**Kick-off: six-axis arm with vacuum gripper for press lines**

Our customers build automation cells for sheet-metal presses. They need a floor-mounted six-axis arm with a vacuum gripper that lifts blanks off a stack and lays them in the press. They fit it into their own lines, so it has to suit many layouts. We plan 120 a year.

**Work**
- Carry 130 kg at the tool flange, gripper included, with the load's centre up to 250 mm below the flange.
- Reach 2.3 m from the turning axis to the wrist centre, all round the base.
- Swing half a turn in 2.5 s.
- Handle oily steel blanks of up to 40 kg, from 1.7 × 1.0 m upward.
- Lay blanks down within ±0.5 mm from cycle to cycle.
- Keep hold of the blank, and hold the arm still, if power fails. Keep hold of the blank if one vacuum hose comes off.

**Fit**
- Tool flange to ISO 9409-1-125-6-M10.
- 400 V three-phase from a separate cabinet, through size 16B rectangular connectors. Air at 6 bar through G3/8.
- Foot and connectors within 1.0 × 1.0 m of floor. Arm and gripper at most 1,700 kg.
- The cell builder must be able to block part of the turn mechanically, as ISO 10218-1 asks.

**Surroundings and service**
- Oil mist and dust.
- One fitter must be able to regrease and re-zero every axis on site.

**Cost and making**
- Works cost of €45,000 at most, without the cabinet.
- We are a machine builder with a machining shop. At this volume we won't pay for tools that need thousands of parts to earn their cost, and two fitters assemble each arm.

---

**What the press line asks of the arm**

With the hand straight out, the load's centre lies 225 + 250 = 475 mm from the bend axis: 130 × 9.81 × 0.475 = 606 N m. At full stretch it lies 2.84 m from the shoulder, which makes 3,620 N m. With the arm's own weight I estimate 9,100 N m there. A half turn in 2.5 s with 0.5 s ramps means 90°/s and 3.14 rad/s².

**1. Reach with the elbow still bent**

The shoulder stands 285 mm ahead of the turning axis. The lower arm is 1,150 mm long, and the forearm 1,225 mm with a 250 mm offset. At the shoulder's limit of 76° the wrist reaches 285 + 1,150 sin 76° + √(1,225² + 250²) = 2,651 mm. An arm that just made 2.3 m would work there fully stretched, where the elbow can't move the wrist in or out quickly.

**2. A spring shares the shoulder's load**

The shoulder drive is rated at 6,000 N m, short of 9,100. A counterweight on a 0.5 m lever would need 3,500 / (9.81 × 0.5) = 714 kg and break the mass limit. A spring balancer pulls about 15 kN on a 0.233 m lever at full lean, so it adds 3,500 N m. It also helps when the arm leans back. Its 24 mm bar, coiled to 164 mm outside, bears about 480 MPa at full lean; its fatigue life has to be worked out.

**3. Two motor sizes for six axes**

Three 5.5 kW motors drive turn, shoulder and elbow; three 1.5 kW motors drive the wrist. Sharing sizes serves the cost aim. Cycloidal reducers also serve as the joints' bearings.

| Axis | Needs | Has |
|---|---|---|
| Turn | 688 kg m² of load at 2.3 m, plus the arm | 9,800 N m peak, enough for 3,120 kg m² at 3.14 rad/s² |
| Shoulder | 9,100 N m (estimate) | 6,000 + 3,500 N m |
| Elbow | 2,200 N m from the load, plus the forearm | 3,900 N m |
| Roll | 606 N m, plus the hand | 780 N m |
| Bend | 606 N m, plus the hand | 849 N m |
| Twist | load's sideways offset | 600 N m, so 470 mm off axis |

The turn's peak of 9,800 N m tilts the shoulder bearings, which allow 11,000. At full lean the spring pulls 170 mm beside them and can add 15 kN × 0.17 m = 2,550 N m, so wherever it pulls over 7 kN, forward or back, the controller must keep the turn to 8,400 N m (not in the model yet), enough for 2,675 kg m² at 3.14 rad/s². The roll bearings allow 3,920 N m against an estimated 3,000 when the elbow reaches speed in 0.5 s, so at full load the controller must not ramp it faster. At 130°/s the turn motor runs at 3,357 rpm, under its limit of 4,000.

**4. Wrist motors at the elbow**

Motors at the wrist would save the long shafts. But each is 130 mm square and 218 mm long, and its stator, rotor and brake alone weigh 6.7 kg. Two would load the elbow with another 164 N m and thicken the part that enters the press. So all three sit on the back of the elbow housing. A 35 × 20 mm tube shaft drives the bend, and a 15 mm rod inside it drives the twist. The 81:1 twist reducer makes the whole step down, so its gears carry only about 9 N m at rated torque and their play shrinks at the flange. I estimate 1.2 arcmin, or 0.29 mm at the farthest cup.

**5. Iron for the links**

Aluminium castings would be lighter, but the iron arm already meets the mass limit and costs less. Welded links would take too many fitting hours. The base is grey iron; turret, lower arm, elbow housing, forearm, wrist body and swinging housing are ductile iron. The lower arm is a hollow box with 17 mm walls.

**6. Cables through a full circle**

A loop round the outside of the base would sweep the floor where stacks stand. Instead the cables rise through a 92 mm sleeve in the hollow turn reducer. Below it they lie in a loop, so that about 1 m is free to twist. A 34 mm harness then runs in 42 × 2.5 mm steel tube to the elbow. The gripper's hose and valve lead have recoil lengths.

**7. Twelve cups in two circuits**

At 0.6 bar of vacuum, counting only the 62 mm inside its lip, a cup holds 181 N. Six hold 1,087 N, well over a blank's 392 N. But the swing pushes the blank sideways with 367 N at 2.3 m. Six cups would need a friction of 0.53, twelve need 0.21. So there are twelve 100 mm nitrile cups, in two circuits of six.

Using the spine as a vacuum pipe would add 1.6 l to empty and join the circuits, so hoses feed the cups. The spine is 50 × 6 mm aluminium tube, the four crossbars 32 × 3 mm. With the outer bars alone carrying the blank, the spine bears 15 MPa and sags 0.95 mm. Sprung stems give 25 mm of stroke.

**8. Blocking the turn, finding zero**

A dog on the turret reaches a radius of 408 mm. Four M16 threads in the base take the cell builder's post. Each axis has a pair of 6 mm reamed holes for a pin or gauge.

**How the pieces are made**

- Iron links: sand cast round cores, seats milled, holes drilled in jigs. Patterns are affordable at 120 a year.
- Motor shields and frames: 6061-T6, sawn from bar or extrusion and turned. A die-casting die wouldn't pay at 360 motors of each size.
- Spur gears: 16MnCr5, hobbed, case-hardened and ground.
- Gear cover, caps and gripper clamps: aluminium, milled or turned.
- Fan shroud, encoder guard, junction box and its post: steel, laser cut and bent.
- Tool flange: C45, turned, cross-drilled and zinc plated.
- Bought: reducers, stators, rotors, brakes, encoders, mitre gears, bearings, seals, ejector, cups and connectors.

**Order of assembly**

1. Lay the base on its side, clamp the cables and close the bottom. Fit turn reducer, centre gear, turret and motor.
2. Fit shoulder reducer, lower arm and motor. Pin the balancer with the arm upright, where it pulls only 1.2 kN.
3. Fit elbow reducer, housing, motor and stop block.
4. Bolt the forearm to the roll reducer, and both to the elbow. Add the bare wrist body with its long shafts while a straight driver still reaches its screws.
5. Bring on the swinging housing, then its gear train and covers. Fit the elbow gears, gear cover and wrist motors.
6. Fit conduits, junction box and fan; grease and zero the axes.
7. Screw the gripper's saddle to the flange, while its screws are still open. Build the tube frame with its cups on a flat table, then clamp it under the saddle.

**Check against the brief**

- Load of 130 kg: to be tested. On an estimated load the shoulder has only 400 N m to spare at full lean, and hardly any at half lean, where the spring pulls less. Weigh the links and work it out at every lean; if it falls short, the spring must be stronger.
- Reach: met, 2,651 mm against 2,300, all round.
- Half turn in 2.5 s: not shown; the arm's own inertia may take 2,675 − 688 = 1,987 kg m² and has to be worked out, then tested. Missed with a blank, which takes 4 s until each cup has its own circuit.
- Blank size: met; the cups cover 1,541 × 889 mm of 1,700 × 1,000.
- Blanks of 40 kg: weight held; grip on oily sheet at full swing to be tested.
- ±0.5 mm: to be tested.
- Power failure: arm held, by calculation; the shoulder brake holds 72 × 171 = 12,300 N m against 9,100. Non-return valves keep the vacuum; for how long is to be tested. The turn's brake can stop a swing with 11,150 N m, above the drive's peak; work out the grip for that, and the tilt on the shoulder bearings, which allow 11,000 N m with the spring's share included. If either falls short, the turn needs a weaker brake.
- One hose off: the other six cups hold the weight. Missed in a full-speed swing on oily sheet, and slowing down after the hose is off comes too late. Each cup needs its own circuit, at the price of more nozzles: eleven cups then need a friction of 367 / (11 × 181 − 392) = 0.23, to be tested. Until then the controller must run every swing with a blank at 56°/s at most, with 0.8 s ramps, so that a half turn takes 4 s. That cuts the sideways push to 367 × (2.5 / 4)² = 143 N, and six cups need 143 / (1,087 − 392) = 0.21, as twelve do at full speed.
- Flange, supply and air: met, with six M10 on 125 mm, 16B sockets and G3/8. Whether the 10 mm hose leaves the ejector its 4.5 bar at 580 l/min has to be worked out.
- Foot: met, 768 × 860 mm with its sockets, which leaves 140 mm for the plugs.
- Mass: met, about 1,520 kg of 1,700, to be weighed.
- Blocking the turn: provided for at one place, with the cell's post. ISO 10218-1 asks for an adjustable stop, so the base needs threads at more places; a stop from full speed is to be tested. Without a post, only the controller limits the turn.
- Oil mist and dust: missed at the junction box, whose gasket and cable entry are EPDM, which swells in oil; both must be nitrile. The other seals are to be tested.
- Service: zeroing met, though the twist gauge must fit in 30 mm beside the ejector. Regreasing met: the twist axis's outlet is in the tool flange's rim, behind a hose that bends aside. In the flange's face it could be reached only with the gripper off, so I accept the cost of a cross hole.
- €45,000: not costed. Shared motors, iron links and turned shields serve it. Parts and hours must be priced before release.
- Two fitters: not shown; their hours and lifting gear have to be planned.

Hazards still open: the balancer's tail sweeps a radius of about 1.02 m behind the arm, and the elbow's stop block passes the balancer by only about 18 mm with the arm fully back. Both can crush someone, so the manual must call for a fence with interlocked gates, 0.5 m clear of all that the arm, gripper, blank and tail can sweep. For teaching inside it, the controller must ask for an enabling switch and allow 250 mm/s at most. No arm may run without both. Cell builders have yet to be asked whether their lines have room for that fence.

**Open points**

The model below doesn't have a circuit for each cup yet, nor the base's threads for more stop places, nor nitrile seals at the junction box. All three hold up its release. The nozzles' size, their place on the saddle, their air supply and the runs of twelve hoses have to be worked out.

design.py (build123d, millimetres) builds the pieces and their assembly, and ends with product, the parts list, where each made piece names the folder of its shop programs. Its other words: bodies: what moves as one, the first standing still; joins: how the copies of a body hold; joints: a tree, each at 0 in the pose drawn; stops: copies that meet at the end of a range; loops: pins that close a linkage; couples: gears, screws, belts and cables; springs: their two ends; cables: drawn only; order: each copy with the way it comes from, and how far; show: about six seconds of the product at work; stands: false if it is held, hung or bolted down; mounted: what a wall, door or bench holds; yearly: how many are made in a year; spec: the ratings, loads, sizes and flows of such a product; drives: what moves each axis; tools: tool points with their payload. Part 1 of 7:

FILE: design.py
"""Six-axis press-tending robot, 130 kg class, with a twelve-cup destacking gripper."""

from functools import cache
from math import acos, atan2, cos, degrees, dist, hypot, pi, radians, sin, sqrt, tan
from typing import NamedTuple

from build123d import *


# ---------------------------------------------------------------- axes and pose
SHOULDER_AHEAD, SHOULDER_HEIGHT = 285, 740
LOWER_ARM, ELBOW_OFFSET, FOREARM, HAND = 1150, 250, 1225, 225
SHOULDER_RANGE, OVERRUN = (-60, 76), 6  # the pads meet their lugs so far beyond the range
ELBOW_RANGE = (-75, 170)
TURN, LEAN, DIP, TWIST = 33, 29, 20, -9  # base against turret, lower arm off upright, forearm below level, tool

X, Y, Z = Vector(1, 0, 0), Vector(0, 1, 0), Vector(0, 0, 1)
HERE = Location()
ON_BASE = Rot(0, 0, TURN)
ON_TURRET = HERE
ON_ARM = Pos(0, -SHOULDER_AHEAD, SHOULDER_HEIGHT) * Rot(LEAN, 0, 0)
ON_ELBOW = ON_ARM * Pos(0, 0, LOWER_ARM) * Rot(DIP - LEAN, 0, 0)
ON_WRIST = ON_ELBOW * Pos(0, -FOREARM, ELBOW_OFFSET)
ON_SWING = ON_WRIST * Rot(-DIP, 0, 0)
ON_TOOL = ON_SWING * Pos(0, 0, -HAND) * Rot(0, 0, TWIST)

# ---------------------------------------------------------------- shop standards
PITCH = {3: 0.5, 4: 0.7, 5: 0.8, 6: 1, 8: 1.25, 10: 1.5, 12: 1.75, 16: 2, 20: 2.5, 24: 3}
CLEAR = {3: 3.4, 4: 4.5, 5: 5.5, 6: 6.6, 8: 9, 10: 11, 12: 13.5, 16: 17.5, 20: 22}
HEAD = {3: 5.5, 4: 7, 5: 8.5, 6: 10, 8: 13, 10: 16, 12: 18, 16: 24, 20: 30}
COUNTERBORE = {3: 6.5, 4: 8, 5: 10, 6: 11, 8: 15, 10: 18, 12: 20}
SINK = 11.4  # countersink for ISO 10642 M5
G38, G38_PITCH = 16.66, 1.337  # pipe thread G3/8
G14, G14_PITCH = 13.16, 1.337  # pipe thread G1/4
POINT = 0.3  # a 118 degree drill's point, in diameters
LEAD_IN, SLIP, TIGHT, SNUG = 0.5, 0.04, 0.03, 0.011  # chamfer; mean play of an h7 spigot in its H7 seat; interference of a press fit, and of a bearing ring on an m5 or in an N7 seat
SHRUNK, BOND = 0.06, 0.1  # interference of a shrink fit on a ground seat; play of a bonded seat
SLOT_PLAY = (0.02, 2)  # of a dowel in its slot: across, along
CIRCLIP_GROOVE = 14.3
PILOT = 3  # depth of the register on each reducer's output
SPOT_FACE, HARD_WASHER = (32, 3), (30, 17, 3)  # under the heads of the M16 screws on the turn and shoulder reducers
TOOLING = 6.6  # holes that hold a casting on its fixture
ZERO_PIN, ZERO_DEPTH = 6, 8  # each axis has a reamed hole in both of its links, which a pin or a two-pin gauge enters together only at the mastering angle
CUT = Mode.SUBTRACT
FROM_FACE = (Align.CENTER, Align.CENTER, Align.MIN)


def frame(origin, z, x=None):
    return Plane(origin, x_dir=x, z_dir=z).location


def spot(place, *point):
    return (place * Pos(*point)).position


def way(place, direction=Z):
    return spot(place, *direction) - place.position


def circle(d, angles):
    return [(d / 2 * cos(radians(a)), d / 2 * sin(radians(a))) for a in angles]


def evenly(count, first=0):
    return [first + 360 * k / count for k in range(count)]


def corners(a, b):
    return [(a, b), (-a, b), (-a, -b), (a, -b)]


def on(place, spots, z=0):
    """The points of a pattern, at height z of a part that stands at place."""
    return [spot(place, u, v, z) for u, v in spots]


def on_x(x, spots):
    return [Vector(x, y, z) for y, z in spots]


def on_y(y, spots):
    return [Vector(x, y, z) for x, z in spots]


def on_z(z, spots):
    return [Vector(x, y, z) for x, y in spots]


def plane_x(x):
    return Plane.YZ.offset(x)


def plane_y(y):
    return Plane.XZ.offset(-y)


def plane_z(z):
    return Plane.XY.offset(z)


def anticlockwise(points):
    area = sum(a[0] * b[1] - a[1] * b[0] for a, b in zip(points, [*points[1:], points[0]]))
    return list(points) if area > 0 else list(points)[::-1]


def outline(points, plane=Plane.XY):
    """A closed sketch; a third number rounds that corner."""
    with BuildSketch(plane) as sketch:
        Polygon(*[p[:2] for p in anticlockwise(points)], align=None)
        for p in points:
            if len(p) > 2:
                fillet(sketch.vertices().sort_by_distance((*p[:2], 0))[0], p[2])
    return sketch.sketch


def oblong(u0, u1, v0, v1, radius=0):
    return [(u, v, radius) if radius else (u, v) for u, v in ((u0, v0), (u1, v0), (u1, v1), (u0, v1))]


def broken(points, size=LEAD_IN):
    """A turned section (radius, height) with its outside corners chamfered."""
    points, out = anticlockwise(points), []
    for a, b, c in zip([points[-1], *points], points, [*points[1:], points[0]]):
        bend = ((b[0] - a[0]) * (c[1] - b[1]) - (b[1] - a[1]) * (c[0] - b[0])) / dist(a, b) / dist(b, c)
        if bend > 0.99 and b[0] > 0 and min(dist(a, b), dist(b, c)) > 2.2 * size:
            out += [tuple(v + (w - v) * size / dist(b, end) for v, w in zip(b, end)) for end in (a, c)]
        else:
            out.append(b)
    return out


def stepped(start, *steps):
    """The side of a turned piece from height start: steps of (diameter, up to height)."""
    points = []
    for d, end in steps:
        points += [(d / 2, start), (d / 2, end)]
        start = end
    return points


def section_of(outside, inside=None, size=LEAD_IN):
    """The chamfered section between two sides that run the same way; solid if there is no inside."""
    inside = inside or [(0, outside[0][1]), (0, outside[-1][1])]
    return broken(outside + inside[::-1], size)


def turn(section, place=HERE, mode=Mode.ADD):
    revolve(outline(section, Plane(place * Plane.XZ.location)), Axis(place.position, way(place)), mode=mode)


def rod(start, direction, d, length, mode=Mode.ADD):
    with Locations(frame(start, direction)):
        Cylinder(d / 2, length, align=FROM_FACE, mode=mode)


def tube(d, bore, z0, z1):
    turn(oblong(bore / 2, d / 2, z0, z1))


def block(x0, x1, y0, y1, z0, z1, mode=Mode.ADD):
    with Locations((x0, y0, z0)):
        Box(x1 - x0, y1 - y0, z1 - z0, align=Align.MIN, mode=mode)


def hexagon(across, z0, z1):
    extrude(outline(circle(across / cos(pi / 6), evenly(6)), plane_z(z0)), z1 - z0)


class Holes(NamedTuple):
    """Holes that enter at points; out points away from the metal."""
    name: str
    points: list
    out: Vector
    d: float
    depth: float
    through: bool = False
    pitch: float = 0
    reamed: bool = False
    sunk: tuple = ()  # counterbore: diameter, depth
    countersink: float = 0

    @property
    def drill(self):
        if self.d > 13 and self.pitch + self.reamed:
            return round(2 * (self.d - self.pitch - 0.5 * self.reamed)) / 2
        return round(self.d - self.pitch - 0.2 * self.reamed, 1)

    @property
    def drilled(self):
        """How deep the drill's full diameter goes."""
        return self.depth if self.through else self.depth + 3 * self.pitch

    def section(self):
        side = [(self.sunk[0] / 2, 0), (self.sunk[0] / 2, -self.sunk[1]), (self.d / 2, -self.sunk[1])] if self.sunk else [(self.d / 2, 0)]
        if self.countersink:
            side = [(self.countersink / 2, 0), (self.d / 2, (self.d - self.countersink) / 2)]
        side.append((self.d / 2, -self.depth))
        if self.drilled > self.depth:
            side += [(self.drill / 2, -self.depth), (self.drill / 2, -self.drilled)]
        return [(0, 0), *side, (0, -self.drilled - POINT * self.drill * (not self.through))]


class Bore(NamedTuple):
    """A stepped seat with a lead-in: steps of (diameter, depth from the mouth)."""
    name: str
    points: list
    out: Vector
    steps: list
    lead: float = LEAD_IN

    def section(self):
        side = stepped(0, *[(d, -depth) for d, depth in self.steps])
        mouth = [(side[0][0] + self.lead, 0), (side[0][0], -self.lead)] if self.lead else side[:1]
        return [(0, 0), *mouth, *side[1:], (0, side[-1][1])]


class Slot(NamedTuple):
    """For a dowel that only clocks its piece: close across, and free toward the register or dowel that locates it.."""
    name: str
    point: Vector
    out: Vector
    toward: Vector
    dowel: float
    depth: float

    @property
    def width(self):
        return self.dowel + SLOT_PLAY[0]

    def sketch(self):
        with BuildSketch(Plane(frame(self.point, self.out, self.toward - self.point))) as sketch:
            SlotOverall(self.dowel + SLOT_PLAY[1], self.width)
        return sketch.sketch


def clocking_slot(r, at):
    """For the dowel in a reducer's output face."""
    return Slot("dowel slot", spot(at, *r.pin), -way(at), at.position, r.dowel, r.dowel + 1)


def tapped(name, points, out, size, depth, through=False, pitch=0):
    return Holes(name, points, out, size, depth, through, pitch or PITCH[size])


def passing(name, points, out, size, depth, sunk=0):
    return Holes(name, points, out, CLEAR[size], depth, True, sunk=(COUNTERBORE[size], sunk) if sunk else ())


def reamed(name, points, out, d, depth, through=False):
    return Holes(name, points, out, d, depth, through, reamed=True)


def zero_hole(point, out, through=0):
    return reamed("mastering hole", [Vector(point)], out, ZERO_PIN, through or ZERO_DEPTH, bool(through))


def machine(cuts):
    """Takes holes and seats out of the piece that is being built."""
    cutters = []
    for cut in cuts:
        if isinstance(cut, Slot):
            cutters.append(extrude(cut.sketch(), -cut.depth, mode=Mode.PRIVATE))
            continue
        with BuildPart() as cutter:
            turn(cut.section())
        cutters += [frame(p, cut.out) * cutter.part for p in cut.points]
    if cutters:
        add(cutters, mode=CUT)


def turned(section, cuts=()):
    with BuildPart() as part:
        turn(section)
        machine(cuts)
    return part.part


class Key(NamedTuple):
    """DIN 6885 A key on a shaft along z, on its +x side."""
    shaft: float
    width: float
    height: float
    depth: float
    length: float

    @property
    def floor(self):
        return self.shaft / 2 - self.depth

    @property
    def top(self):
        return self.floor + self.height + 0.3


def key_sketch(key, middle, tight=0):
    with BuildSketch(plane_x(key.floor)) as sketch:
        with Locations((0, middle)):
            SlotOverall(key.length - tight, key.width - tight, rotation=90)
    return sketch.sketch


def keyseat(key, middle, tight=0):
    extrude(key_sketch(key, middle, tight), key.height, mode=CUT)


def keyway(key, z0, z1):
    block(0, key.top, -key.width / 2, key.width / 2, z0, z1, CUT)


@cache
def make_key(key):
    with BuildPart() as part:
        extrude(key_sketch(key, 0), key.height)
    return part.part


@cache
def make_ring(d, bore, height):
    """Bearing rings, seals, washers and bushes."""
    return turned(broken(oblong(bore / 2, d / 2, 0, height), min(LEAD_IN, height / 5)))


class ORing(NamedTuple):
    """An O-ring in a flat face that looks along +z, or round a spigot of diameter d."""
    d: float
    z: float
    on_spigot: bool = False
    cord: float = 2

    @property
    def depth(self):
        return 0.8 * self.cord

    @property
    def width(self):
        return 1.25 * self.cord

    @property
    def middle(self):
        """Radius and height of the cord's middle."""
        return ((self.d - self.depth) / 2, self.z) if self.on_spigot else (self.d / 2, self.z - self.depth / 2)

    @property
    def groove(self):
        (r, z), across, along = self.middle, *((self.depth + 0.2, self.width) if self.on_spigot else (self.width, self.depth + 0.2))
        r, z = (r + 0.1, z) if self.on_spigot else (r, z + 0.1)
        return oblong(r - across / 2, r + across / 2, z - along / 2, z + along / 2)

    @property
    def side(self):
        """The groove, as part of a spigot's rising side."""
        low, high = self.z - self.width / 2, self.z + self.width / 2
        return [(self.d / 2, low), (self.d / 2 - self.depth, low), (self.d / 2 - self.depth, high), (self.d / 2, high)]


@cache
def make_lip_seal(d, shaft, width):
    """DIN 3760 A, with its lip toward +z; jacket and lip are drawn as they are before fitting."""
    r, rim = shaft / 2, d / 2 + 0.15
    return turned([(r + 1, 0), (rim, 0), (rim, width - 0.5), (rim - 0.5, width), (rim - 1.5, width), (rim - 1.5, 2), (r + 3, 2), (r + 2, width - 1), (r + 0.6, width - 1), (r - 0.4, width - 2), (r + 1, width - 4)])


@cache
def make_o_ring(ring):
    with BuildPart() as part:
        with Locations((0, 0, ring.middle[1])):
            Torus(ring.middle[0], ring.cord / 2)
    return part.part


FLAT_RING = ORing(0, 0)  # cord and groove of the O-rings that follow a gear room's outline


def cord_groove(room, land):
    """Sinks a groove, whose middle lies so far outside a room's outline, into the face that the room is drawn on."""
    extrude(room(land + FLAT_RING.width / 2) - room(land - FLAT_RING.width / 2), -FLAT_RING.depth, mode=CUT)


def make_cord(room, land):
    face = room(land).face()
    path = face.outer_wire().translate(-face.normal_at() * FLAT_RING.depth / 2)
    with BuildPart() as part:
        with BuildSketch(Plane(path @ 0, z_dir=path % 0)):
            Circle(FLAT_RING.cord / 2)
        sweep(path=path)
    return part.part


@cache
def make_spring(d, wire, length):
    return turned(oblong(d / 2 - wire, d / 2, 0, length))


class Bearing(NamedTuple):
    name: str
    bore: float
    d: float
    width: float

    @property
    def race(self):
        return self.bore + 0.32 * (self.d - self.bore)


def make_inner_ring(bearing, tight=SNUG):  # where a seat is drawn at its nominal size, the ring carries the interference
    return make_ring(bearing.race, bearing.bore - tight, bearing.width)


def make_outer_ring(bearing, tight=SNUG):
    return make_ring(bearing.d + tight, bearing.race + 0.1, bearing.width)


def ball_row(bearing, play):
    """A ring that floats in its seat is kept by its balls; they are drawn as a rib on it, which runs in the inner ring's groove"""
    r, middle, ball = bearing.race / 2, bearing.width / 2, bearing.width / 2
    return oblong(r - 1.5 - play, r + 1, middle - ball / 2 - play, middle + ball / 2 + play)


@cache
def make_grooved_ring(bearing):
    with BuildPart() as part:
        add(make_inner_ring(bearing))
        turn(ball_row(bearing, 0.05), mode=CUT)
    return part.part


@cache
def make_floating_ring(bearing):
    with BuildPart() as part:
        add(make_outer_ring(bearing, 0))
        turn(ball_row(bearing, 0))
    return part.part


@cache
def make_nut(size, across, height, collar=0):
    """A hexagon nut; a lock nut has a collar for its insert."""
    with BuildPart() as part:
        hexagon(across, 0, height)
        rod((0, 0, 0), Z, 0.94 * across, height + collar)
        rod((0, 0, 0), Z, size, height + collar, CUT)
    return part.part


@cache
def make_circlip():
    """DIN 471, for a 15 shaft."""
    with BuildPart() as part:
        tube(20, CIRCLIP_GROOVE, 0, 1)
        block(-11, -6, -1, 1, 0, 1, CUT)
    return part.part


@cache
def make_dowel(d, length):
    with BuildPart() as part:
        turn(section_of(stepped(0, (d, length))))
    return part.part


class Screws(NamedTuple):
    size: int
    length: int
    places: list
    bodies: list  # those that carry them, in equal shares
    standard: str = "ISO4762"


def heads(link, points, out):
    return [link * frame(p, out) for p in points]


@cache
def make_screw(size, length, standard):
    with BuildPart() as part:
        if standard == "ISO4762":
            turn([(0, -length), *stepped(-length, (size, 0), (HEAD[size], 0.9 * size)), (HEAD[size] / 2 - 0.1 * size, size), (0, size)])
            extrude(outline(circle(0.92 * size, evenly(6)), plane_z(0.45 * size)), size, mode=CUT)
        elif standard == "ISO10642":
            turn([(0, -length), (size / 2, -length), (size / 2, -0.62 * size), (1.12 * size, 0), (0, 0)])
        elif standard == "ISO7380":
            turn([(0, -length), *stepped(-length, (size, 0), (1.9 * size, 0.15 * size)), (0.4 * size, 0.55 * size), (0, 0.55 * size)])
        else:
            rod((0, 0, 0), -Z, size, length)
    return part.part


def screws(name):
    s = SCREWS[name]
    return [at * make_screw(s.size, s.length, s.standard) for at in s.places]


class PipeClamp(NamedTuple):
    """DIN 3015, both halves as one, on z = 0."""
    length: float
    height: float
    bores: tuple  # place along x, diameter
    spots: tuple
    sunk: float = 0

    def screws(self, at):
        return heads(at, on_z(self.height - self.sunk, self.spots), Z)


CLAMP_WIDTH, HARNESS, AIR_HOSE, VALVE_LEAD = 30, 34, 10, 6
HARNESS_CLAMP, HOSE_CLAMP = PipeClamp(71, 58, ((0, HARNESS),), ((-26, 0), (26, 0))), PipeClamp(36, 27, ((-10, AIR_HOSE), (10, VALVE_LEAD)), ((0, 0),))
BASE_CLAMP = PipeClamp(156, 46, ((-56, HARNESS), (-10, 6), (6, 12), (44, 14), (64, 16)), ((-26, 0), (26, 0)), 6.5)


@cache
def make_pipe_clamp(c):
    with BuildPart() as part:
        extrude(outline(oblong(-c.length / 2, c.length / 2, -CLAMP_WIDTH / 2, CLAMP_WIDTH / 2, 4)), c.height)
        for x, d in c.bores:
            rod((x, -CLAMP_WIDTH / 2, c.height / 2), Y, d, CLAMP_WIDTH, CUT)
        machine([passing("screw holes", on_z(c.height, c.spots), Z, 6, c.height, c.sunk)])
    return part.part


# ---------------------------------------------------------------- spur gears
# The flanks are ground to ISO 1328 grade 6 after hardening; no pitch line runs faster than 10.2 m/s.
BACKLASH, MITRE_BACKLASH = 0.035, 0.015  # of the module, on each wheel: 0.14 in a spur mesh of module 2, and 1.2 arcmin at the tool flange
PRESSURE = radians(20)
ROOT_FILLET = [(1.15, 0.41), (1.25, 0.22)]  # depth and half width of the gap, in modules


def half_tooth(module, teeth, r, play=BACKLASH):
    """Half the angle that an involute tooth takes at radius r."""
    slope = acos(min(module * teeth / 2 * cos(PRESSURE) / r, 1))
    return (pi / 2 - play) / teeth + tan(PRESSURE) - PRESSURE - tan(slope) + slope


def tooth_gap(module, teeth, z):
    """The gap that follows the tooth on +x."""
    pitch = module * teeth / 2
    foot, tip, middle = max(pitch * cos(PRESSURE), pitch - module), pitch + 1.1 * module, pi / teeth

    def at(r, angle):
        return r * cos(angle), r * sin(angle)

    near, far = ([at(r, middle + side * (middle - half_tooth(module, teeth, r))) for r in (foot, (foot + tip) / 2, tip)] for side in (-1, 1))
    near_root, far_root = ([at(pitch - down * module, middle + side * wide * module / (pitch - module)) for down, wide in ROOT_FILLET] for side in (-1, 1))
    with BuildSketch(plane_z(z)) as sketch:
        with BuildLine():
            ThreePointArc(*near)
            Polyline(near[2], at(tip + module, middle), far[2])
            ThreePointArc(*far[::-1])
            ThreePointArc(far[0], *far_root)
            Line(far_root[1], near_root[1])
            ThreePointArc(near[0], *near_root)
        make_face()
    return sketch.sketch


class Gear(NamedTuple):
    module: float
    teeth: int
    face: tuple  # the teeth run from, to
    ends: tuple  # the hub runs from, to
    hub: float
    bores: tuple  # steps of (diameter, up to height)
    key: Key = None
    cuts: tuple = ()

    @property
    def section(self):
        steps = [(self.hub, self.face[0])] * (self.ends[0] < self.face[0]) + [(self.module * (self.teeth + 2), self.face[1])]
        steps += [(self.hub, self.ends[1])] * (self.ends[1] > self.face[1])
        return section_of(stepped(self.ends[0], *steps), stepped(self.ends[0], *self.bores))


def gear(g):
    with BuildPart() as gap:
        extrude(tooth_gap(g.module, g.teeth, g.face[0]), g.face[1] - g.face[0])
    with BuildPart() as part:
        turn(g.section)
        if g.key:
            keyway(g.key, *g.ends)
        machine(g.cuts)
        with PolarLocations(0, g.teeth):
            add(gap.part, mode=CUT)
    return part.part


def meshed(place, mate_place, teeth, mate_teeth):
    """Turns the spur or mitre gear at place about its axis until its teeth lie in the gaps of its mate."""
    toward, back = spot(mate_place.inverse() * place, 0, 0, 1), spot(place.inverse() * mate_place, 0, 0, 1)
    bearing, own = (degrees(atan2(v.Y, v.X)) for v in (toward, back))
    sense = -1 if way(place).dot(way(mate_place)) < -0.5 else 1
    return place * Rot(0, 0, own + (180 + sense * bearing * mate_teeth) / teeth)


# ---------------------------------------------------------------- servo motors: two sizes, three of each
class Motor(NamedTuple):
    """The shaft points along +z from the flange's face; lengths are measured back from that face."""
    name: str
    side: float
    notch: float
    pilot: float
    circle: float
    screw: int
    flange: float
    frame_end: float
    shield_end: float
    cap_end: float
    stator: float
    rotor: float
    stack: tuple  # the laminations and the magnets run from, to
    winding: float  # height of the end windings
    boss: float  # the rear bearing's boss reaches so far in under them
    core: float
    reach: float
    key: Key
    brake_key: Key
    front: Bearing
    rear: Bearing
    seal: float
    tie: int
    tie_circle: float
    brake: float
    brake_length: float
    room: float
    cap: float
    lead: float  # hole for the four cores to the stator
    lead_circle: float
    plug: float
    cable: float
    spring: tuple  # preload spring: outside, bore, thickness

    @property
    def swing(self):
        return round(self.side * sqrt(2))

    @property
    def mounts(self):
        return circle(self.circle, evenly(4, 45))

    @property
    def ties(self):
        return circle(self.tie_circle, evenly(4, 27))

    @property
    def front_at(self):
        return -FRONT_WEB - self.front.width

    @property
    def rear_at(self):
        return self.boss - self.frame_end + 2 - self.rear.width

    @property
    def brake_at(self):
        return self.rear_at - 6

    @property
    def encoder_at(self):
        return self.brake_at - self.brake_length

    @property
    def brake_spots(self):
        return circle(self.brake - 12, evenly(3, 60))

    @property
    def brake_pin(self):
        return circle(self.brake - 12, [120])

    @property
    def cap_spots(self):
        return circle(self.cap + 9, evenly(4, 45))

    @property
    def plug_at(self):
        return -self.plug

    @property
    def plug_spots(self):
        return [(s * PLUG_SCREWS[0], self.plug_at + s * PLUG_SCREWS[1]) for s in (-1, 1)]

    @property
    def key_at(self):
        return (self.reach + SHOULDER) / 2

    @property
    def brake_key_at(self):
        return self.brake_at - 11

    @property
    def o_ring(self):
        return ORing(int(self.pilot) + 8, 0)

    @property
    def socket(self):
        """Where the encoder's socket stands on the cap; its plug's cable leaves along x."""
        return frame((self.cap / 2, 0, 22 - self.cap_end), X, -Z) if self is MAIN else frame((34, 0, -self.cap_end), -Z, -X)


SPIGOT, FRONT_WEB, SHOULDER, SEAL_WIDTH, CAP_WALL, CAP_FLANGE = 4, 12, 5, 7, 4, 6
ENCODER_D, ENCODER_LENGTH, ENCODER_SHAFT, ENCODER_SPOTS = 46, 24, 12, circle(54, (90, 270))
ENCODER_HUB, HUB_END, HUB_SCREW = 18, 31, Vector(9, 0, -27.5)
PLUG_SCREWS, END_SCREW, BRAKE_GRIP, STATOR_STOP = (16, 15), 8, 22, 5
SPRING_GAP, FLOAT = 1.1, 0.02  # the rear bearing slides in its seat, and a disc spring presses it with about 150 N
TIE_PLAY = 1  # of a tie bolt in its extruded hole
BRAKE_RECESS, BRAKE_PIN, ENCODER_PILOT = 3, 4, (48, 2)  # the shield centres the brake, and the brake the encoder
ROTOR_WINDOW, ROTOR_WINDOWS = 20, circle(76, evenly(8))  # punched in a main rotor's laminations, to keep its inertia down
# Flanges: 180 square with a 114.3 pilot on a 200 circle; 130 square with a 110 pilot on a 145 circle.
# A main motor's air gap bears 14 kPa at 35 N m, and 18 kPa at the 45 N m under the fan; its brake holds the stretched arm and its load without the balancer.
MAIN = Motor("Main", 180, 58, 114.3, 200, 12, 20, 160, 215, 264, 166, 122, (36, 144), 10, 8, 42, 55, Key(28, 8, 7, 4, 40), Key(30, 8, 7, 4, 18),
             Bearing("6207", 35, 72, 17), Bearing("6206", 30, 62, 16), 50, 8, 180, 136, 38, 144, 148, 13, 151, 190, 14, (61.5, 40.5, 0.7))
SMALL = Motor("Wrist", 130, 42, 110, 145, 8, 14, 120, 178, 218, 114, 74, (32, 102), 12, 0, 36, 48, Key(22, 6, 6, 3.5, 32), Key(20, 6, 6, 3.5, 16),
              Bearing("6206", 30, 62, 16), Bearing("6204", 20, 47, 14), 47, 6, 129, 90, 30, 98, 100, 8, 102, 158, 9, (46.5, 30.5, 0.6))
SHROUD_POSTS = [(35, -77), (35, -185)]  # across and along a main motor


def motor_outline(m):
    """The square frame, with a channel down each corner for the mounting screws."""
    half, n = m.side / 2, m.notch
    quarter = [(half, n, 3), (n, n, m.screw), (n, half, 3)]
    return [(x * c - y * s, x * s + y * c, r) for c, s in ((1, 0), (0, 1), (-1, 0), (0, -1)) for x, y, r in quarter]


def front_shield_section(m):
    return section_of(stepped(m.front_at, (m.front.d + 16, -m.flange - SPIGOT), (m.stator - SLIP, -m.flange), (m.swing, 0), (m.pilot - SLIP, SPIGOT)),
                      stepped(m.front_at, (m.front.d, -FRONT_WEB), (m.front.d - 8, 1.5 - FRONT_WEB), (m.front.bore + 6, SPIGOT - SEAL_WIDTH), (m.seal, SPIGOT)))


def front_shield_cuts(m):
    return [passing("mounting holes", on_z(0, m.mounts), Z, m.screw, m.flange), tapped("tie bolt threads", on_z(-m.flange, m.ties), -Z, m.tie, m.flange, True)]


@cache
def make_front_shield(m):
    with BuildPart() as part:
        turn(front_shield_section(m))
        extrude(outline(oblong(-m.side / 2, m.side / 2, -m.side / 2, m.side / 2, m.screw + 4)), m.front_at, both=True, mode=Mode.INTERSECT)
        turn(m.o_ring.groove, mode=CUT)
        machine(front_shield_cuts(m))
    return part.part


def post_holes(m, k):
    across, along = SHROUD_POSTS[k]
    return [tapped("shroud post threads", [Vector(s * across, s * m.side / 2, along)], Y * s, 5, 8) for s in (1, -1) if m is MAIN]


def frame_profile(m):
    """The extrusion that frame and rear shield are sawn from."""
    with BuildSketch() as sketch:
        add(outline(motor_outline(m)))
        with Locations(*m.ties):
            Circle((m.tie + TIE_PLAY) / 2, mode=CUT)
    return sketch.sketch


def framed(m, section, cuts):
    with BuildPart() as part:
        turn(section)
        extrude(frame_profile(m), -m.cap_end, mode=Mode.INTERSECT)
        machine(cuts)
    return part.part


def frame_section(m):
    """The stator is bonded in against a shoulder, since warm aluminium would let go of a press fit."""
    return section_of(stepped(-m.frame_end, (m.swing, -m.flange)), stepped(-m.frame_end, (m.stator, SPIGOT + 1 - m.frame_end), (m.stator - STATOR_STOP, stack(m)[0]), (m.stator, -m.flange)))


@cache
def make_motor_frame(m):
    return framed(m, frame_section(m), post_holes(m, 0))


def lead_hole(m):
    return m.lead_circle / 2


def rear_shield_section(m):
    nose = SPIGOT + m.boss - m.frame_end
    return section_of(stepped(-m.shield_end, (m.swing, -m.frame_end), (m.stator - SLIP, SPIGOT - m.frame_end), *[(m.rear.d + 16, nose)] * bool(m.boss)),
                      stepped(-m.shield_end, (m.room, m.brake_at - BRAKE_RECESS), (m.brake, m.brake_at), (m.rear.bore + 8, m.rear_at - SPRING_GAP), (m.rear.d + FLOAT, nose)))


def rear_shield_cuts(m):
    """The brake fills its room, so the lead hole runs on in the wall as far as the plug."""
    return [Holes("lead hole", [Vector(lead_hole(m), 0, SPIGOT - m.frame_end)], Z, m.lead, SPIGOT - m.frame_end - m.plug_at),
            tapped("brake threads", on_z(m.brake_at, m.brake_spots), -Z, 4, 10), reamed("brake dowel hole", on_z(m.brake_at, m.brake_pin), -Z, BRAKE_PIN, 6),
            tapped("cap threads", on_z(-m.shield_end, m.cap_spots), -Z, 4, 9),
            Holes("plug hole", [Vector(m.side / 2, 0, m.plug_at)], X, m.lead + 8, (m.side - m.room) / 2 + 1, True),
            tapped("plug threads", on_x(m.side / 2, m.plug_spots), X, 4, 9.5), *post_holes(m, 1)]


@cache
def make_rear_shield(m):
    return framed(m, rear_shield_section(m), rear_shield_cuts(m))


@cache
def make_preload_spring(m):
    """A disc spring for ball bearings, with its rim on the outer ring; drawn a little higher than it sits."""
    (d, bore, thickness), top = m.spring, m.rear_at
    foot = top - SPRING_GAP - 0.2
    return turned([(d / 2, top), (bore / 2, foot + thickness), (bore / 2, foot), (d / 2, top - thickness)])


def motor_shaft_section(m):
    """The end screw draws the pinion against the step from the front bearing's seat, which bears about 120 N/mm2."""
    return section_of(stepped(m.encoder_at - HUB_END, (ENCODER_SHAFT, m.encoder_at + 2), (m.rear.bore, m.rear_at + m.rear.width),
                              (m.rear.bore + 7, m.rear_at + m.rear.width + 3), (m.core, m.front_at), (m.front.bore, SHOULDER), (m.key.shaft, m.reach)))


def shaft_thread(m):
    return tapped("end thread", [Vector(0, 0, m.reach)], Z, END_SCREW, 23)


@cache
def make_motor_shaft(m):
    with BuildPart() as part:
        turn(motor_shaft_section(m))
        keyseat(m.key, m.key_at)
        keyseat(m.brake_key, m.brake_key_at)
        machine([shaft_thread(m)])
    return part.part


def cap_section(m):
    face, end = -m.shield_end, -m.cap_end
    outside = [(m.cap / 2 - 3, end), (m.cap / 2, end + 3), (m.cap / 2, face - CAP_FLANGE), *stepped(face - CAP_FLANGE, (m.cap + 17, face), (m.room - 0.1, face + 3))]
    return section_of(outside, [(0, end), (0, end + CAP_WALL + 2), *stepped(end + CAP_WALL + 2, (m.room - 2 * CAP_WALL, face + 3))])


def cap_cuts(m):
    return [passing("screw holes", on_z(-m.shield_end, m.cap_spots), Z, 4, CAP_FLANGE),
            tapped("socket thread", [m.socket.position], way(m.socket), 12, 8, True, 1.5)]


@cache
def make_encoder_cap(m):
    with BuildPart() as part:
        turn(cap_section(m))
        machine(cap_cuts(m))
    return part.part


def stack(m):
    """Where the laminations and the magnets begin and end."""
    return -m.stack[1], -m.stack[0]


@cache
def make_stator(m):
    z0, z1 = stack(m)
    with BuildPart() as part:
        tube(m.stator - BOND, m.rotor + 2, z0, z1)
        turn(oblong(m.rotor / 2 + 4, m.stator / 2 - 5, z0 - m.winding, z1 + m.winding, 5))  # end windings
    return part.part


@cache
def make_magnet_rotor(m):
    z0, z1 = stack(m)
    with BuildPart() as part:
        tube(m.rotor, m.core - SHRUNK, z0, z1)
        if m is MAIN:
            with Locations(*on_z(z0, ROTOR_WINDOWS)):
                Cylinder(ROTOR_WINDOW / 2, z1 - z0, align=FROM_FACE, mode=CUT)
    return part.part


@cache
def make_brake(m):
    """Friction plate, armature and coil body, with the gap that the disc runs in."""
    with BuildPart() as part:
        turn(section_of(stepped(m.encoder_at, (m.brake - SLIP, m.brake_at)), stepped(m.encoder_at, (ENCODER_PILOT[0], m.encoder_at + ENCODER_PILOT[1] + 0.5), (m.rear.bore + 14, m.brake_at))))
        rod((0, 0, m.brake_at - 4), -Z, m.brake - 22, 4.4, CUT)
        machine([passing("screw holes", on_z(m.encoder_at, m.brake_spots), -Z, 4, m.brake_length, m.brake_length - BRAKE_GRIP),
                 tapped("encoder threads", on_z(m.encoder_at, ENCODER_SPOTS), -Z, 3, 8), Slot("dowel slot", *on_z(m.brake_at, m.brake_pin), Z, Vector(0, 0, m.brake_at), BRAKE_PIN, 6)])
    return part.part


@cache
def make_brake_disc(m):
    with BuildPart() as part:
        tube(m.rear.bore + 12, m.rear.bore + SLIP, m.brake_at - 21, m.brake_at - 1)
        tube(m.brake - 24, m.rear.bore + 8, m.brake_at - 8.2, m.brake_at - 4.2)
        keyway(m.brake_key, m.brake_at - 21, m.brake_at - 1)
    return part.part


@cache
def make_encoder():
    with BuildPart() as part:
        rod((0, 0, 0), -Z, 62, 3)
        rod((0, 0, 0), -Z, ENCODER_D, ENCODER_LENGTH)
        turn([(0, 0), *stepped(0, (ENCODER_HUB + 0.2, -8), (36, -11), (ENCODER_HUB + 0.2, -ENCODER_LENGTH)), (0, -ENCODER_LENGTH)], mode=CUT)
        turn(section_of(stepped(-1, (ENCODER_PILOT[0] - 0.02, ENCODER_PILOT[1])), stepped(-1, (40, ENCODER_PILOT[1]))))
        machine([passing("screw holes", on_z(0, ENCODER_SPOTS), Z, 3, 3)])
    return part.part


@cache
def make_encoder_disc():
    with BuildPart() as part:
        tube(ENCODER_HUB, ENCODER_SHAFT + 0.02, -HUB_END, -1)
        tube(34, 16, -10.5, -8.5)
        rod(HUB_SCREW, -X, 3, 4, CUT)
    return part.part


PLUG_BASE, PLUG_OUT, PLUG_DROP = 14, 56, 42


def plug_nose(m):
    """Where the power cable leaves its elbow plug, and which way."""
    return (Vector(m.side / 2 + PLUG_OUT - 18, 0, m.plug_at - PLUG_DROP), -Z) if m is MAIN else (Vector(m.side / 2 + PLUG_OUT, -PLUG_DROP, m.plug_at), -Y)


@cache
def make_power_plug(m):
    """A keyed socket on its flange, with the elbow plug that locks on it."""
    side, (nose, out) = m.side / 2, plug_nose(m)
    knee = Vector(nose.X, 0, m.plug_at)
    with BuildPart() as part:
        extrude(outline(oblong(-22, 22, m.plug_at - 20, m.plug_at + 20, 4), plane_x(side)), PLUG_BASE)
        turn([(0, 0), *stepped(0, (20, 16), (24, nose.X - side - PLUG_BASE + 8)), (0, nose.X - side - PLUG_BASE + 12)], frame((side + PLUG_BASE, 0, m.plug_at), X))
        length = (nose - knee).length
        turn([(0, 0), *stepped(0, (21, 16), (m.cable + 9.5, 22), (m.cable + 3, length)), (0, length)], frame(knee, out))
        if m is MAIN:
            block(side, side + 50, -22, 22, m.plug_at + 20, m.plug_at + 115)  # terminal box
        machine([passing("screw holes", on_x(side + PLUG_BASE, m.plug_spots), X, 4, PLUG_BASE, 6)])
    return part.part


PLUG_KNEE, PLUG_NOSE = 26, 34


@cache
def make_encoder_plug():
    """A keyed M12 socket, with the elbow plug that locks on it."""
    with BuildPart() as part:
        turn([(0, -8), *stepped(-8, (12, 6), (15, 18), (13, PLUG_KNEE + 5)), (0, PLUG_KNEE + 8)])
        hexagon(17, 0, 4)
        turn([(0, 0), *stepped(0, (12, 24), (9, PLUG_NOSE)), (0, PLUG_NOSE)], frame((0, 0, PLUG_KNEE), X))
    return part.part


# ---------------------------------------------------------------- cycloidal reducers, with h7 spigots for H7 seats
class Reducer(NamedTuple):
    """The output face is z = 0, and the body lies below it; lengths are measured down from that face."""
    name: str
    rated: int
    tilting: int  # the moment that its main bearings allow, N m
    ratio: float
    kilograms: float
    flange: float
    body: float
    output: float
    hollow: float
    length: float
    face: float
    back: float
    case_size: int
    case_spots: list
    size: int
    spots: list
    pin: tuple
    ring: float
    race: float
    input_bearing: Bearing = None  # an input that no motor shaft carries runs in these
    seats: tuple = ()  # their lower faces
    bolted_through: bool = False  # the output screws come from the back

    @property
    def crank(self):
        return (self.hollow + self.output) / 4

    @property
    def post(self):
        return (self.output - self.hollow) / 6

    @property
    def pillars(self):
        """Their places and their diameter."""
        return (self.spots, self.size + 6) if self.bolted_through else (circle(2 * self.crank, (90, 270)), self.post)

    @property
    def collar(self):
        """The input's diameter beside an inner ring."""
        return int(self.input_bearing.race) - 1

    @property
    def thread(self):
        return 2 * self.size

    @property
    def planets(self):
        return -round(0.97 * self.length), -round(0.86 * self.length)

    @property
    def sun(self):
        return self.hollow + 8

    @property
    def dowel(self):
        return min(self.size, 12)

    @property
    def spigot_ring(self):
        return ORing(self.body - SLIP, -self.back - 10, True, 3)

    @property
    def face_ring(self):
        return ORing(self.ring, 0, cord=3)

    def level(self, share):
        return -round(share * self.length)

    def bearings(self):
        return [Pos(0, 0, self.level(0.32)), Pos(0, 0, self.level(0.84))]

    def journals(self, face=0):
        """The steps of an input up to the top of its last bearing."""
        return [step for z in self.seats for step in ((self.collar, face + z), (self.input_bearing.bore, face + z + self.input_bearing.width))]

    def discs(self):
        return [Pos(0, 0, self.level(0.5)), Pos(0, 0, self.level(0.64)) * Rot(0, 0, 180)]


CASE_SETBACK, THROUGH_SINK = 5, 5
OUTPUT_SEAL_AT = Pos(0, 0, -2 * CASE_SETBACK)
TURN_RV = Reducer("Turn", 4900, 34300, 37.34, 150, 574, 480, 420, 136, 130, 63, 88, 12, circle(534, evenly(24)),
                  16, circle(384, [a + b for a in (12, 180) for b in range(-36, 37, 12)]), circle(384, [270])[0], 353, 17, Bearing("6824", 120, 150, 16), (-109, -18))
SHOULDER_RV = Reducer("Shoulder", 6000, 11000, 171, 72, 370, 310, 265, 45, 140, 22, 50, 12, circle(340, evenly(24)),
                      16, circle(190, evenly(12)), circle(190, [15])[0], 161, 13)
ELBOW_RV = Reducer("Elbow", 3900, 7050, 153, 46, 325, 270, 230, 45, 120, 47, 65, 12, circle(298, evenly(24)),
                   12, circle(190, [a + b for a in evenly(4) for b in (-16, 0, 16)]), circle(190, [30])[0], 143, 11)
# Forearm, wrist and 130 kg tilt the roll reducer with 1850 N m at rest, and 3000 N m when the elbow reaches its speed in 0.5 s, which is the controller's ramp at full load.
ROLL_RV = Reducer("Roll", 1176, 3920, 36.75, 21, 268, 215, 180, 63, 95, 52, 70, 10, circle(244, evenly(16, 11.25)),
                  10, circle(150, [s * a for s in (1, -1) for a in range(30, 151, 24)]), circle(150, [0])[0], 171, 12, Bearing("6910", 50, 72, 12), (-80, -14), True)
BEND_RV = Reducer("Bend", 1000, 2800, 41, 8.5, 208, 160, 128, 50, 68, 36, 50, 8, circle(186, range(-135, 136, 30)),
                  8, circle(112, range(60, 301, 20)), circle(112, [35])[0], 83, 9, Bearing("6907", 35, 55, 10), (-22,))
TWIST_RV = Reducer("Twist", 600, 2000, 81, 6.3, 172, 136, 116, 26, 65, 25, 37, 6, circle(155, evenly(12, 15)),
                   8, circle(100, evenly(12, 15)), circle(100, [90])[0], 63, 6, Bearing("6203", 17, 40, 12), (-55, -21))


def make_reducer_case(r):
    seat = r.output + 2 * r.race
    with BuildPart() as part:
        turn(section_of(stepped(-r.length, (r.body - SLIP, -r.back), (r.flange, -r.face), (r.body - SLIP, -CASE_SETBACK)),
                        stepped(-r.length, (seat, r.level(0.84) + r.race), (r.output + 1, r.level(0.32)), (seat, -CASE_SETBACK))))
        turn(r.spigot_ring.groove, mode=CUT)
        machine([passing("case holes", on_z(-r.face, r.case_spots), Z, r.case_size, r.back - r.face)])
    return part.part


def make_reducer_carrier(r):
    """Output flange and holding flange, joined by pillars, with two crankshafts and their planet gears."""
    (pillars, pillar), back = r.pillars, r.level(0.84)
    screw_holes = passing("screw holes", on_z(back, r.spots), -Z, r.size, -back, THROUGH_SINK) if r.bolted_through else Holes("output threads", on_z(0, r.spots), Z, r.size, r.thread)
    with BuildPart() as part:
        turn(section_of(stepped(r.level(0.36), (r.output - SLIP, 0)), stepped(r.level(0.36), (r.hollow, 0))))
        tube(r.output - SLIP, r.hollow, back, r.level(0.66))
        with Locations(*on_z(r.level(0.66), pillars)):
            Cylinder(pillar / 2, r.level(0.36) - r.level(0.66), align=FROM_FACE)
        for u, v in circle(2 * r.crank, (0, 180)):
            rod((u, v, r.planets[1]), Z, r.post, r.level(0.36) - r.planets[1])
            rod((u, v, r.planets[0]), Z, 2 * r.crank - r.sun - 1, r.planets[1] - r.planets[0])
        for z in r.seats:
            rod((0, 0, z), Z, r.input_bearing.d, r.input_bearing.width, CUT)
        turn(r.face_ring.groove, mode=CUT)
        machine([screw_holes, Holes("dowel hole", on_z(0, [r.pin]), Z, r.dowel, r.dowel + 1)])
    return part.part


def make_cycloid_disc(r):  # its lobes, and the pins that they roll on, are left out
    (pillars, pillar), thickness = r.pillars, int(0.14 * r.length) - 1
    with BuildPart() as part:
        rod((1, 0, 0), Z, r.output - 2, thickness)
        rod((1, 0, 0), Z, r.hollow + 4, thickness, CUT)
        for spots, d in ((circle(2 * r.crank, (0, 180)), r.post), (pillars, pillar + 4)):
            with Locations(*spots):
                Cylinder(d / 2, thickness, align=FROM_FACE, mode=CUT)
    return part.part


def make_input_ring(r, inner):
    """The balls that locate the input both ways are drawn as one bead on the inner ring"""
    b = r.input_bearing
    with BuildPart() as part:
        add(make_inner_ring(b) if inner else make_outer_ring(b))
        with Locations((0, 0, b.width / 2)):
            Torus(b.race / 2, (b.d - b.bore) / 10 + (0 if inner else SLIP), mode=Mode.ADD if inner else CUT)
    return part.part


def make_main_bearing(r):
    return make_ring(r.output + 2 * r.race, r.output + 0.04, r.race)


def make_output_seal(r):
    return make_ring(r.output + 2 * r.race, r.output - SLIP, CASE_SETBACK)


# ---------------------------------------------------------------- base
BASE_WIDE, BASE_LONG, BASE_PLATE, FOOT_PAD = 374, 428, 38, 3
DRUM, DRUM_TOP, CURB = 580, 118, 726
FLOOR = (56, 72)  # under the reducer
BOX_WIDE, BOX_FRONT, BOX_REAR, BOX_TOP, BOX_WALL = 195, 300, 400, 258, 16
OUTPUT_HEIGHT = DRUM_TOP + TURN_RV.back
TURN_AT = Pos(0, 0, OUTPUT_HEIGHT)
SLEEVE, SLEEVE_BORE, SLEEVE_SEAL = 100, 92, (120, 12)
ANCHORS = corners(335, 378) + corners(335, 300)  # M20
FEET = corners(324, 348)
FOOT = (90, 140)
PLATE_SPOTS = [(x, z) for x in (-165, -55, 55, 165) for z in (34, 240)]
PLATE_THICK, SOCKET_HEIGHT, SOCKETS, SOCKET_DEPTH = 4, 122, (-70, 0, 70), 40
GREASE, EARTH = 10, 5  # threads of the grease ports and of the earth screws
TURN_OUTLET = frame((*circle(DRUM + 2, [157.5])[0], 84), (*circle(2, [157.5])[0], 0))
BASE_EARTH = frame((-105, BOX_FRONT + BOX_WALL + 4, 180), Y, -Z)
STOP_POST_SPOTS = [(u - 270, v + 325) for u, v in corners(25, 25)]  # for the post that a cell sets in the dog's way to cut the turn down (ISO 10218-1)
TURN_ZERO = (0, 370)
# A clamp under the tunnel's roof takes pull and twist off the sockets. From it the harness lies in a loop on the bottom cover, so that 1 m is free to twist.
TUNNEL, TUNNEL_ROOF = 84, FLOOR[0] - 1
BASE_CLAMP_AT = frame((0, 262, TUNNEL_ROOF), -Z, X)
BOTTOM_COVER, BOTTOM_THICK, BOTTOM_SEAT = (556, 104, BOX_REAR - 4), 3, 7  # its diameter; half width and end of its tongue
BOTTOM_SPOTS = circle(536, evenly(6)) + [(x, 308) for x in (-95, 95)]


def grease_port(name, at, wall):
    return [Holes(f"{name} way", [at.position], way(at), GREASE - PITCH[GREASE], wall, True), tapped(name, [at.position], way(at), GREASE, 14)]


def earth_thread(at):
    return tapped("earth thread", [at.position], way(at), EARTH, 8)


BASE_CUTS = [
    Bore("reducer seat", [Vector(0, 0, DRUM_TOP)], Z, [(TURN_RV.body, 22)], 1),
    Bore("seal seat", [Vector(0, 0, FLOOR[1])], Z, [(SLEEVE_SEAL[0], SLEEVE_SEAL[1]), (SLEEVE + 6, FLOOR[1] - FLOOR[0])]),
    tapped("reducer threads", on_z(DRUM_TOP, TURN_RV.case_spots), Z, 12, 24),
    passing("anchor holes", on_z(BASE_PLATE, ANCHORS), Z, 20, BASE_PLATE),
    reamed("locating holes", on_z(BASE_PLATE, corners(295, 345)[::2]), Z, 16, BASE_PLATE, True),
    *grease_port("grease outlet", TURN_OUTLET, 49), earth_thread(BASE_EARTH), zero_hole((*TURN_ZERO, BOX_TOP), Z),
    tapped("stop post threads", on_z(BASE_PLATE, STOP_POST_SPOTS), Z, 16, BASE_PLATE, True),
    tapped("clamp threads", on(BASE_CLAMP_AT, BASE_CLAMP.spots), -Z, 6, 13), tapped("bottom cover threads", on_z(BOTTOM_SEAT, BOTTOM_SPOTS), -Z, 5, 9),
    Holes("tooling holes", on_z(BASE_PLATE, corners(225, 320) + corners(350, 140)), Z, TOOLING, BASE_PLATE, True),
    tapped("plate threads", on_y(BOX_REAR, PLATE_SPOTS), Y, 6, BOX_WALL, True),
]


def bottom_plan(grown=0):
    d, half, end = BOTTOM_COVER
    with BuildSketch() as sketch:
        Circle(d / 2 + grown)
        add(outline(oblong(-half - grown, half + grown, 0, end + 5 * grown, 8)))
        fillet(sketch.vertices().filter_by(lambda v: abs(hypot(v.X, v.Y) - d / 2 - grown) < 0.01 and v.Y > 1), 20)
    return sketch.sketch

def base_hollow():
    """The room under the floor with the bottom cover's recess, the cable tunnel and the inside of the connector box."""
    with BuildPart() as part:
        turn([(0, -1), (258, -1), (254, FLOOR[0], 10), (0, FLOOR[0])])
        extrude(bottom_plan(3), BOTTOM_SEAT)
        extrude(outline([(224, -1), (BOX_REAR - BOX_WALL, -1), (BOX_REAR - BOX_WALL, 96), (336, 96), (284, TUNNEL_ROOF, 20), (224, TUNNEL_ROOF)], plane_x(0)), TUNNEL, both=True)
        extrude(outline(oblong(-172, 172, 18, BOX_TOP - BOX_WALL, 12), plane_y(BOX_REAR - BOX_WALL)), BOX_REAR - BOX_FRONT - 2 * BOX_WALL - 4)
        extrude(outline(oblong(-145, 145, 50, 222, 12), plane_y(BOX_REAR + 1)), BOX_WALL + 4)
    return part.part


@cache
def base_casting():
    w, l = BASE_WIDE, BASE_LONG
    quarter = [(w + 10, 70, 4), (w, 80, 4), (w, 170, 4), (w + 8, 180, 4), (w + 8, 215, 4), (w, 225, 4), (w, l - 22, 8), (w - 22, l, 8), (w - 60, l, 20),
               (205, l - 30, 120), (56, l - 30, 4), (48, l - 6, 4)]
    plan = [(sx * x, sy * y, r) for sx, sy in corners(1, 1) for x, y, r in quarter[::sx * sy]]
    with BuildPart() as part:
        extrude(outline(plan, plane_z(FOOT_PAD)), BASE_PLATE - FOOT_PAD, taper=2)
        for x, y in FEET:
            extrude(outline(oblong(x - FOOT[0] / 2, x + FOOT[0] / 2, y - FOOT[1] / 2 + 8 * (y < 0), y + FOOT[1] / 2 - 8 * (y > 0), 20)), FOOT_PAD)
        turn([(0, 20), (CURB / 2 + 5, 20), (CURB / 2 + 5, BASE_PLATE - 1), (CURB / 2, BASE_PLATE + 1, 3), (CURB / 2 - 1, 46, 4), (CURB / 2 - 14, 46, 6), (CURB / 2 - 22, 39, 8), (DRUM / 2 + 2, 39, 12),
              (DRUM / 2 - 1, DRUM_TOP - 6), (DRUM / 2 - 8, DRUM_TOP), (0, DRUM_TOP)])
        extrude(outline(oblong(-BOX_WIDE, BOX_WIDE, BOX_FRONT, BOX_REAR + 20, 10), plane_z(FOOT_PAD)), BOX_TOP - FOOT_PAD, taper=1.2)
        extrude(outline(oblong(BOX_FRONT + 24, BOX_REAR - 6, 30, 170, 6), plane_x(0)), BOX_WIDE + 6, both=True)  # pads on the box's sides
        block(-BOX_WIDE - 1, BOX_WIDE + 1, BOX_REAR, BOX_REAR + 30, -1, BOX_TOP + 1, CUT)
        extrude(outline(oblong(-TUNNEL - 20, TUNNEL + 20, 250, BOX_FRONT + 15), plane_z(20)), 80, taper=2)
        turn([(0, FLOOR[1]), (243, FLOOR[1], 4), (244, DRUM_TOP - 22, 4), (236, DRUM_TOP - 16), (235, DRUM_TOP), (0, DRUM_TOP)], mode=CUT)
        add(base_hollow(), mode=CUT)
    return part.part


def make_base():
    with BuildPart() as part:
        add(base_casting())
        machine(BASE_CUTS)
    return part.part


def make_bottom_cover():
    with BuildPart() as part:
        extrude(bottom_plan(), BOTTOM_THICK)
        machine([passing("screw holes", on_z(BOTTOM_THICK, BOTTOM_SPOTS), Z, 5, BOTTOM_THICK)])
    return part.part


SOCKET_SPOTS, SOCKET_WINDOW = corners(32 / 2, 103 / 2), (36, 86)  # bulkhead housings of size 16B
PLATE_OUTLINE = oblong(-185, 185, 22, 252, 8)
AIR_INLET = (125, 195)


def socket_spots():
    return [(x + u, SOCKET_HEIGHT + v) for x in SOCKETS for u, v in SOCKET_SPOTS]


def socket_window(x):
    return oblong(x - SOCKET_WINDOW[0] / 2, x + SOCKET_WINDOW[0] / 2, SOCKET_HEIGHT - SOCKET_WINDOW[1] / 2, SOCKET_HEIGHT + SOCKET_WINDOW[1] / 2, 3)


PLATE_CUTS = [passing("screw holes", on_z(PLATE_THICK, PLATE_SPOTS), Z, 6, PLATE_THICK),
              tapped("socket threads", on_z(PLATE_THICK, socket_spots()), Z, 4, PLATE_THICK, True),
              Holes("air inlet hole", on_z(PLATE_THICK, [AIR_INLET]), Z, 17, PLATE_THICK, True)]
PLATE_AT = ON_BASE * frame((0, BOX_REAR, 0), Y, -X)


def make_connector_plate():
    with BuildPart() as part:
        extrude(outline(PLATE_OUTLINE), PLATE_THICK)
        for x in SOCKETS:
            extrude(outline(socket_window(x)), PLATE_THICK, mode=CUT)
        machine(PLATE_CUTS)
    return part.part


@cache
def make_base_socket():
    """Rectangular bulkhead socket, size 16B, with its two locking levers, 57 across."""
    with BuildPart() as part:
        extrude(outline(oblong(-22, 22, -58, 58, 4)), 4)
        extrude(outline(oblong(-21, 21, -46, 46, 5)), 28)
        extrude(outline(oblong(-17, 17, -42, 42, 3)), -SOCKET_DEPTH)
        for s in (1, -1):
            extrude(outline([(x, s * y) for x, y in ((28.5, 22), (28.5, 66), (-28.5, 66), (-28.5, 22), (-24, 22), (-24, 60), (24, 60), (24, 22))], plane_z(12)), 12)
            rod((-26, s * 28, 18), X, 7, 52)
        extrude(outline(oblong(-17, 17, -42, 42, 3), plane_z(12)), 16, mode=CUT)
        machine([passing("screw holes", on_z(4, SOCKET_SPOTS), Z, 4, 4)])
    return part.part


def make_air_inlet():
    with BuildPart() as part:
        tube(G38, 9, -14, 28)
        hexagon(22, 0, 8)
        rod((0, 0, 0), Z, 9, 8, CUT)
    return part.part


def make_air_inlet_nut():
    with BuildPart() as part:
        hexagon(22, 0, 6)
        rod((0, 0, 0), Z, G38, 6, CUT)
    return part.part


LUG_THICK, LUG_REACH = 1.5, 20


@cache
def make_earth_lug():
    """A ring terminal on a toothed washer."""
    with BuildPart() as part:
        rod((0, 0, 0), Z, 10, LUG_THICK)
        block(0, 9, -2.5, 2.5, 0.5, LUG_THICK)
        rod((8, 0, 3.2), X, 5.6, LUG_REACH - 8)
        rod((0, 0, 0), Z, 5.3, LUG_THICK, CUT)
    return part.part


@cache
def make_edge_bush(bore, d, cables):
    """A rubber bush for a tube's end, with a rib that the bore squeezes.."""
    with BuildPart() as part:
        turn([(cables / 2, -12), (bore / 2 - 0.8, -12), (bore / 2 + 0.3, -9), (bore / 2 + 0.3, -3), (bore / 2 - 0.3, -2), (bore / 2 - 0.3, 0), (d / 2, 0), (d / 2, 4, 1), (cables / 2, 4, 2.5)])
    return part.part


# ---------------------------------------------------------------- turret
SKIRT, RIM, DECK = 526, 784, 654
RIM_LEVELS, DECK_TOP, GEAR_ROOM, GEAR_ROOF = (273, 304), 346, 340, 322
TURN_MODULE, TURN_TEETH = 3, (19, 81)
MOTOR_1 = frame((0, TURN_MODULE * sum(TURN_TEETH) / 2, DECK_TOP + 10), -Z, Y)
SHOULDER_FACE, DRUM_FACE, RING_FACE = -110, -100, 108
SHOULDER_AT = frame((SHOULDER_FACE, -SHOULDER_AHEAD, SHOULDER_HEIGHT), -X, Y)
MOTOR_2 = frame((100, -SHOULDER_AHEAD, SHOULDER_HEIGHT), -X, Y)
HUB_AT = frame((0, -SHOULDER_AHEAD, SHOULDER_HEIGHT), X, Y)
HUB = [(0, DRUM_FACE), (212, DRUM_FACE, 4), (212, -10, 6), (262, -10, 4), (262, 26, 4), (222, 28, 4), (222, 36), (212, 38, 4), (212, 74, 4), (196, 76, 4), (196, RING_FACE, 3), (0, RING_FACE)]
NECK = [(335, -98, 148, -290, -76), (440, -77, 150, -302, -76), (515, -69, 150, -368, -78), (590, -82, 130, -432, -90), (665, -88, 98, -468, -110)]  # height, x from, to, y from, to
NECK_WALL, HUB_END_WALL, FLANGE_RECESS, MOTOR_RECESS = 24, 34, 378, 344
BALANCER_X, TRUNNION, TRUNNION_PIN, EAR_GAP, EAR, EAR_BOSS = -205, (330, 630), 36, 117, 28, 92  # an ear lets its pin pass with the inner ring of the needle bearing on it
EAR_FACES = (BALANCER_X - EAR_GAP - EAR, BALANCER_X + EAR_GAP + EAR)
TRUNNION_SPOTS = circle(60, evenly(4, 45))
TRUNNION_PLACES = [frame((x, *TRUNNION), X * s, Y) for x, s in zip(EAR_FACES, (-1, 1))]
DOG_SPOTS, DOG_HEIGHT = circle(740, (-114, -100, -86)), 25
POST_ROOM = (768, 340)  # up to this height the ears stay inside this circle, so that only the dog meets a stop post
BRACKET_SPOTS = [(EAR_FACES[0] + EAR / 2, z) for z in (555, 605)]
POST_SPOTS, STAY_SPOTS = [(232, 140), (272, 140)], [(128, -20), (128, 10)]
FAN_BOX_AT, USER_BOX_AT, FILTER_AT = Pos(214, -185, DECK_TOP), Pos(284, -85, DECK_TOP), Pos(228, -20, DECK_TOP)
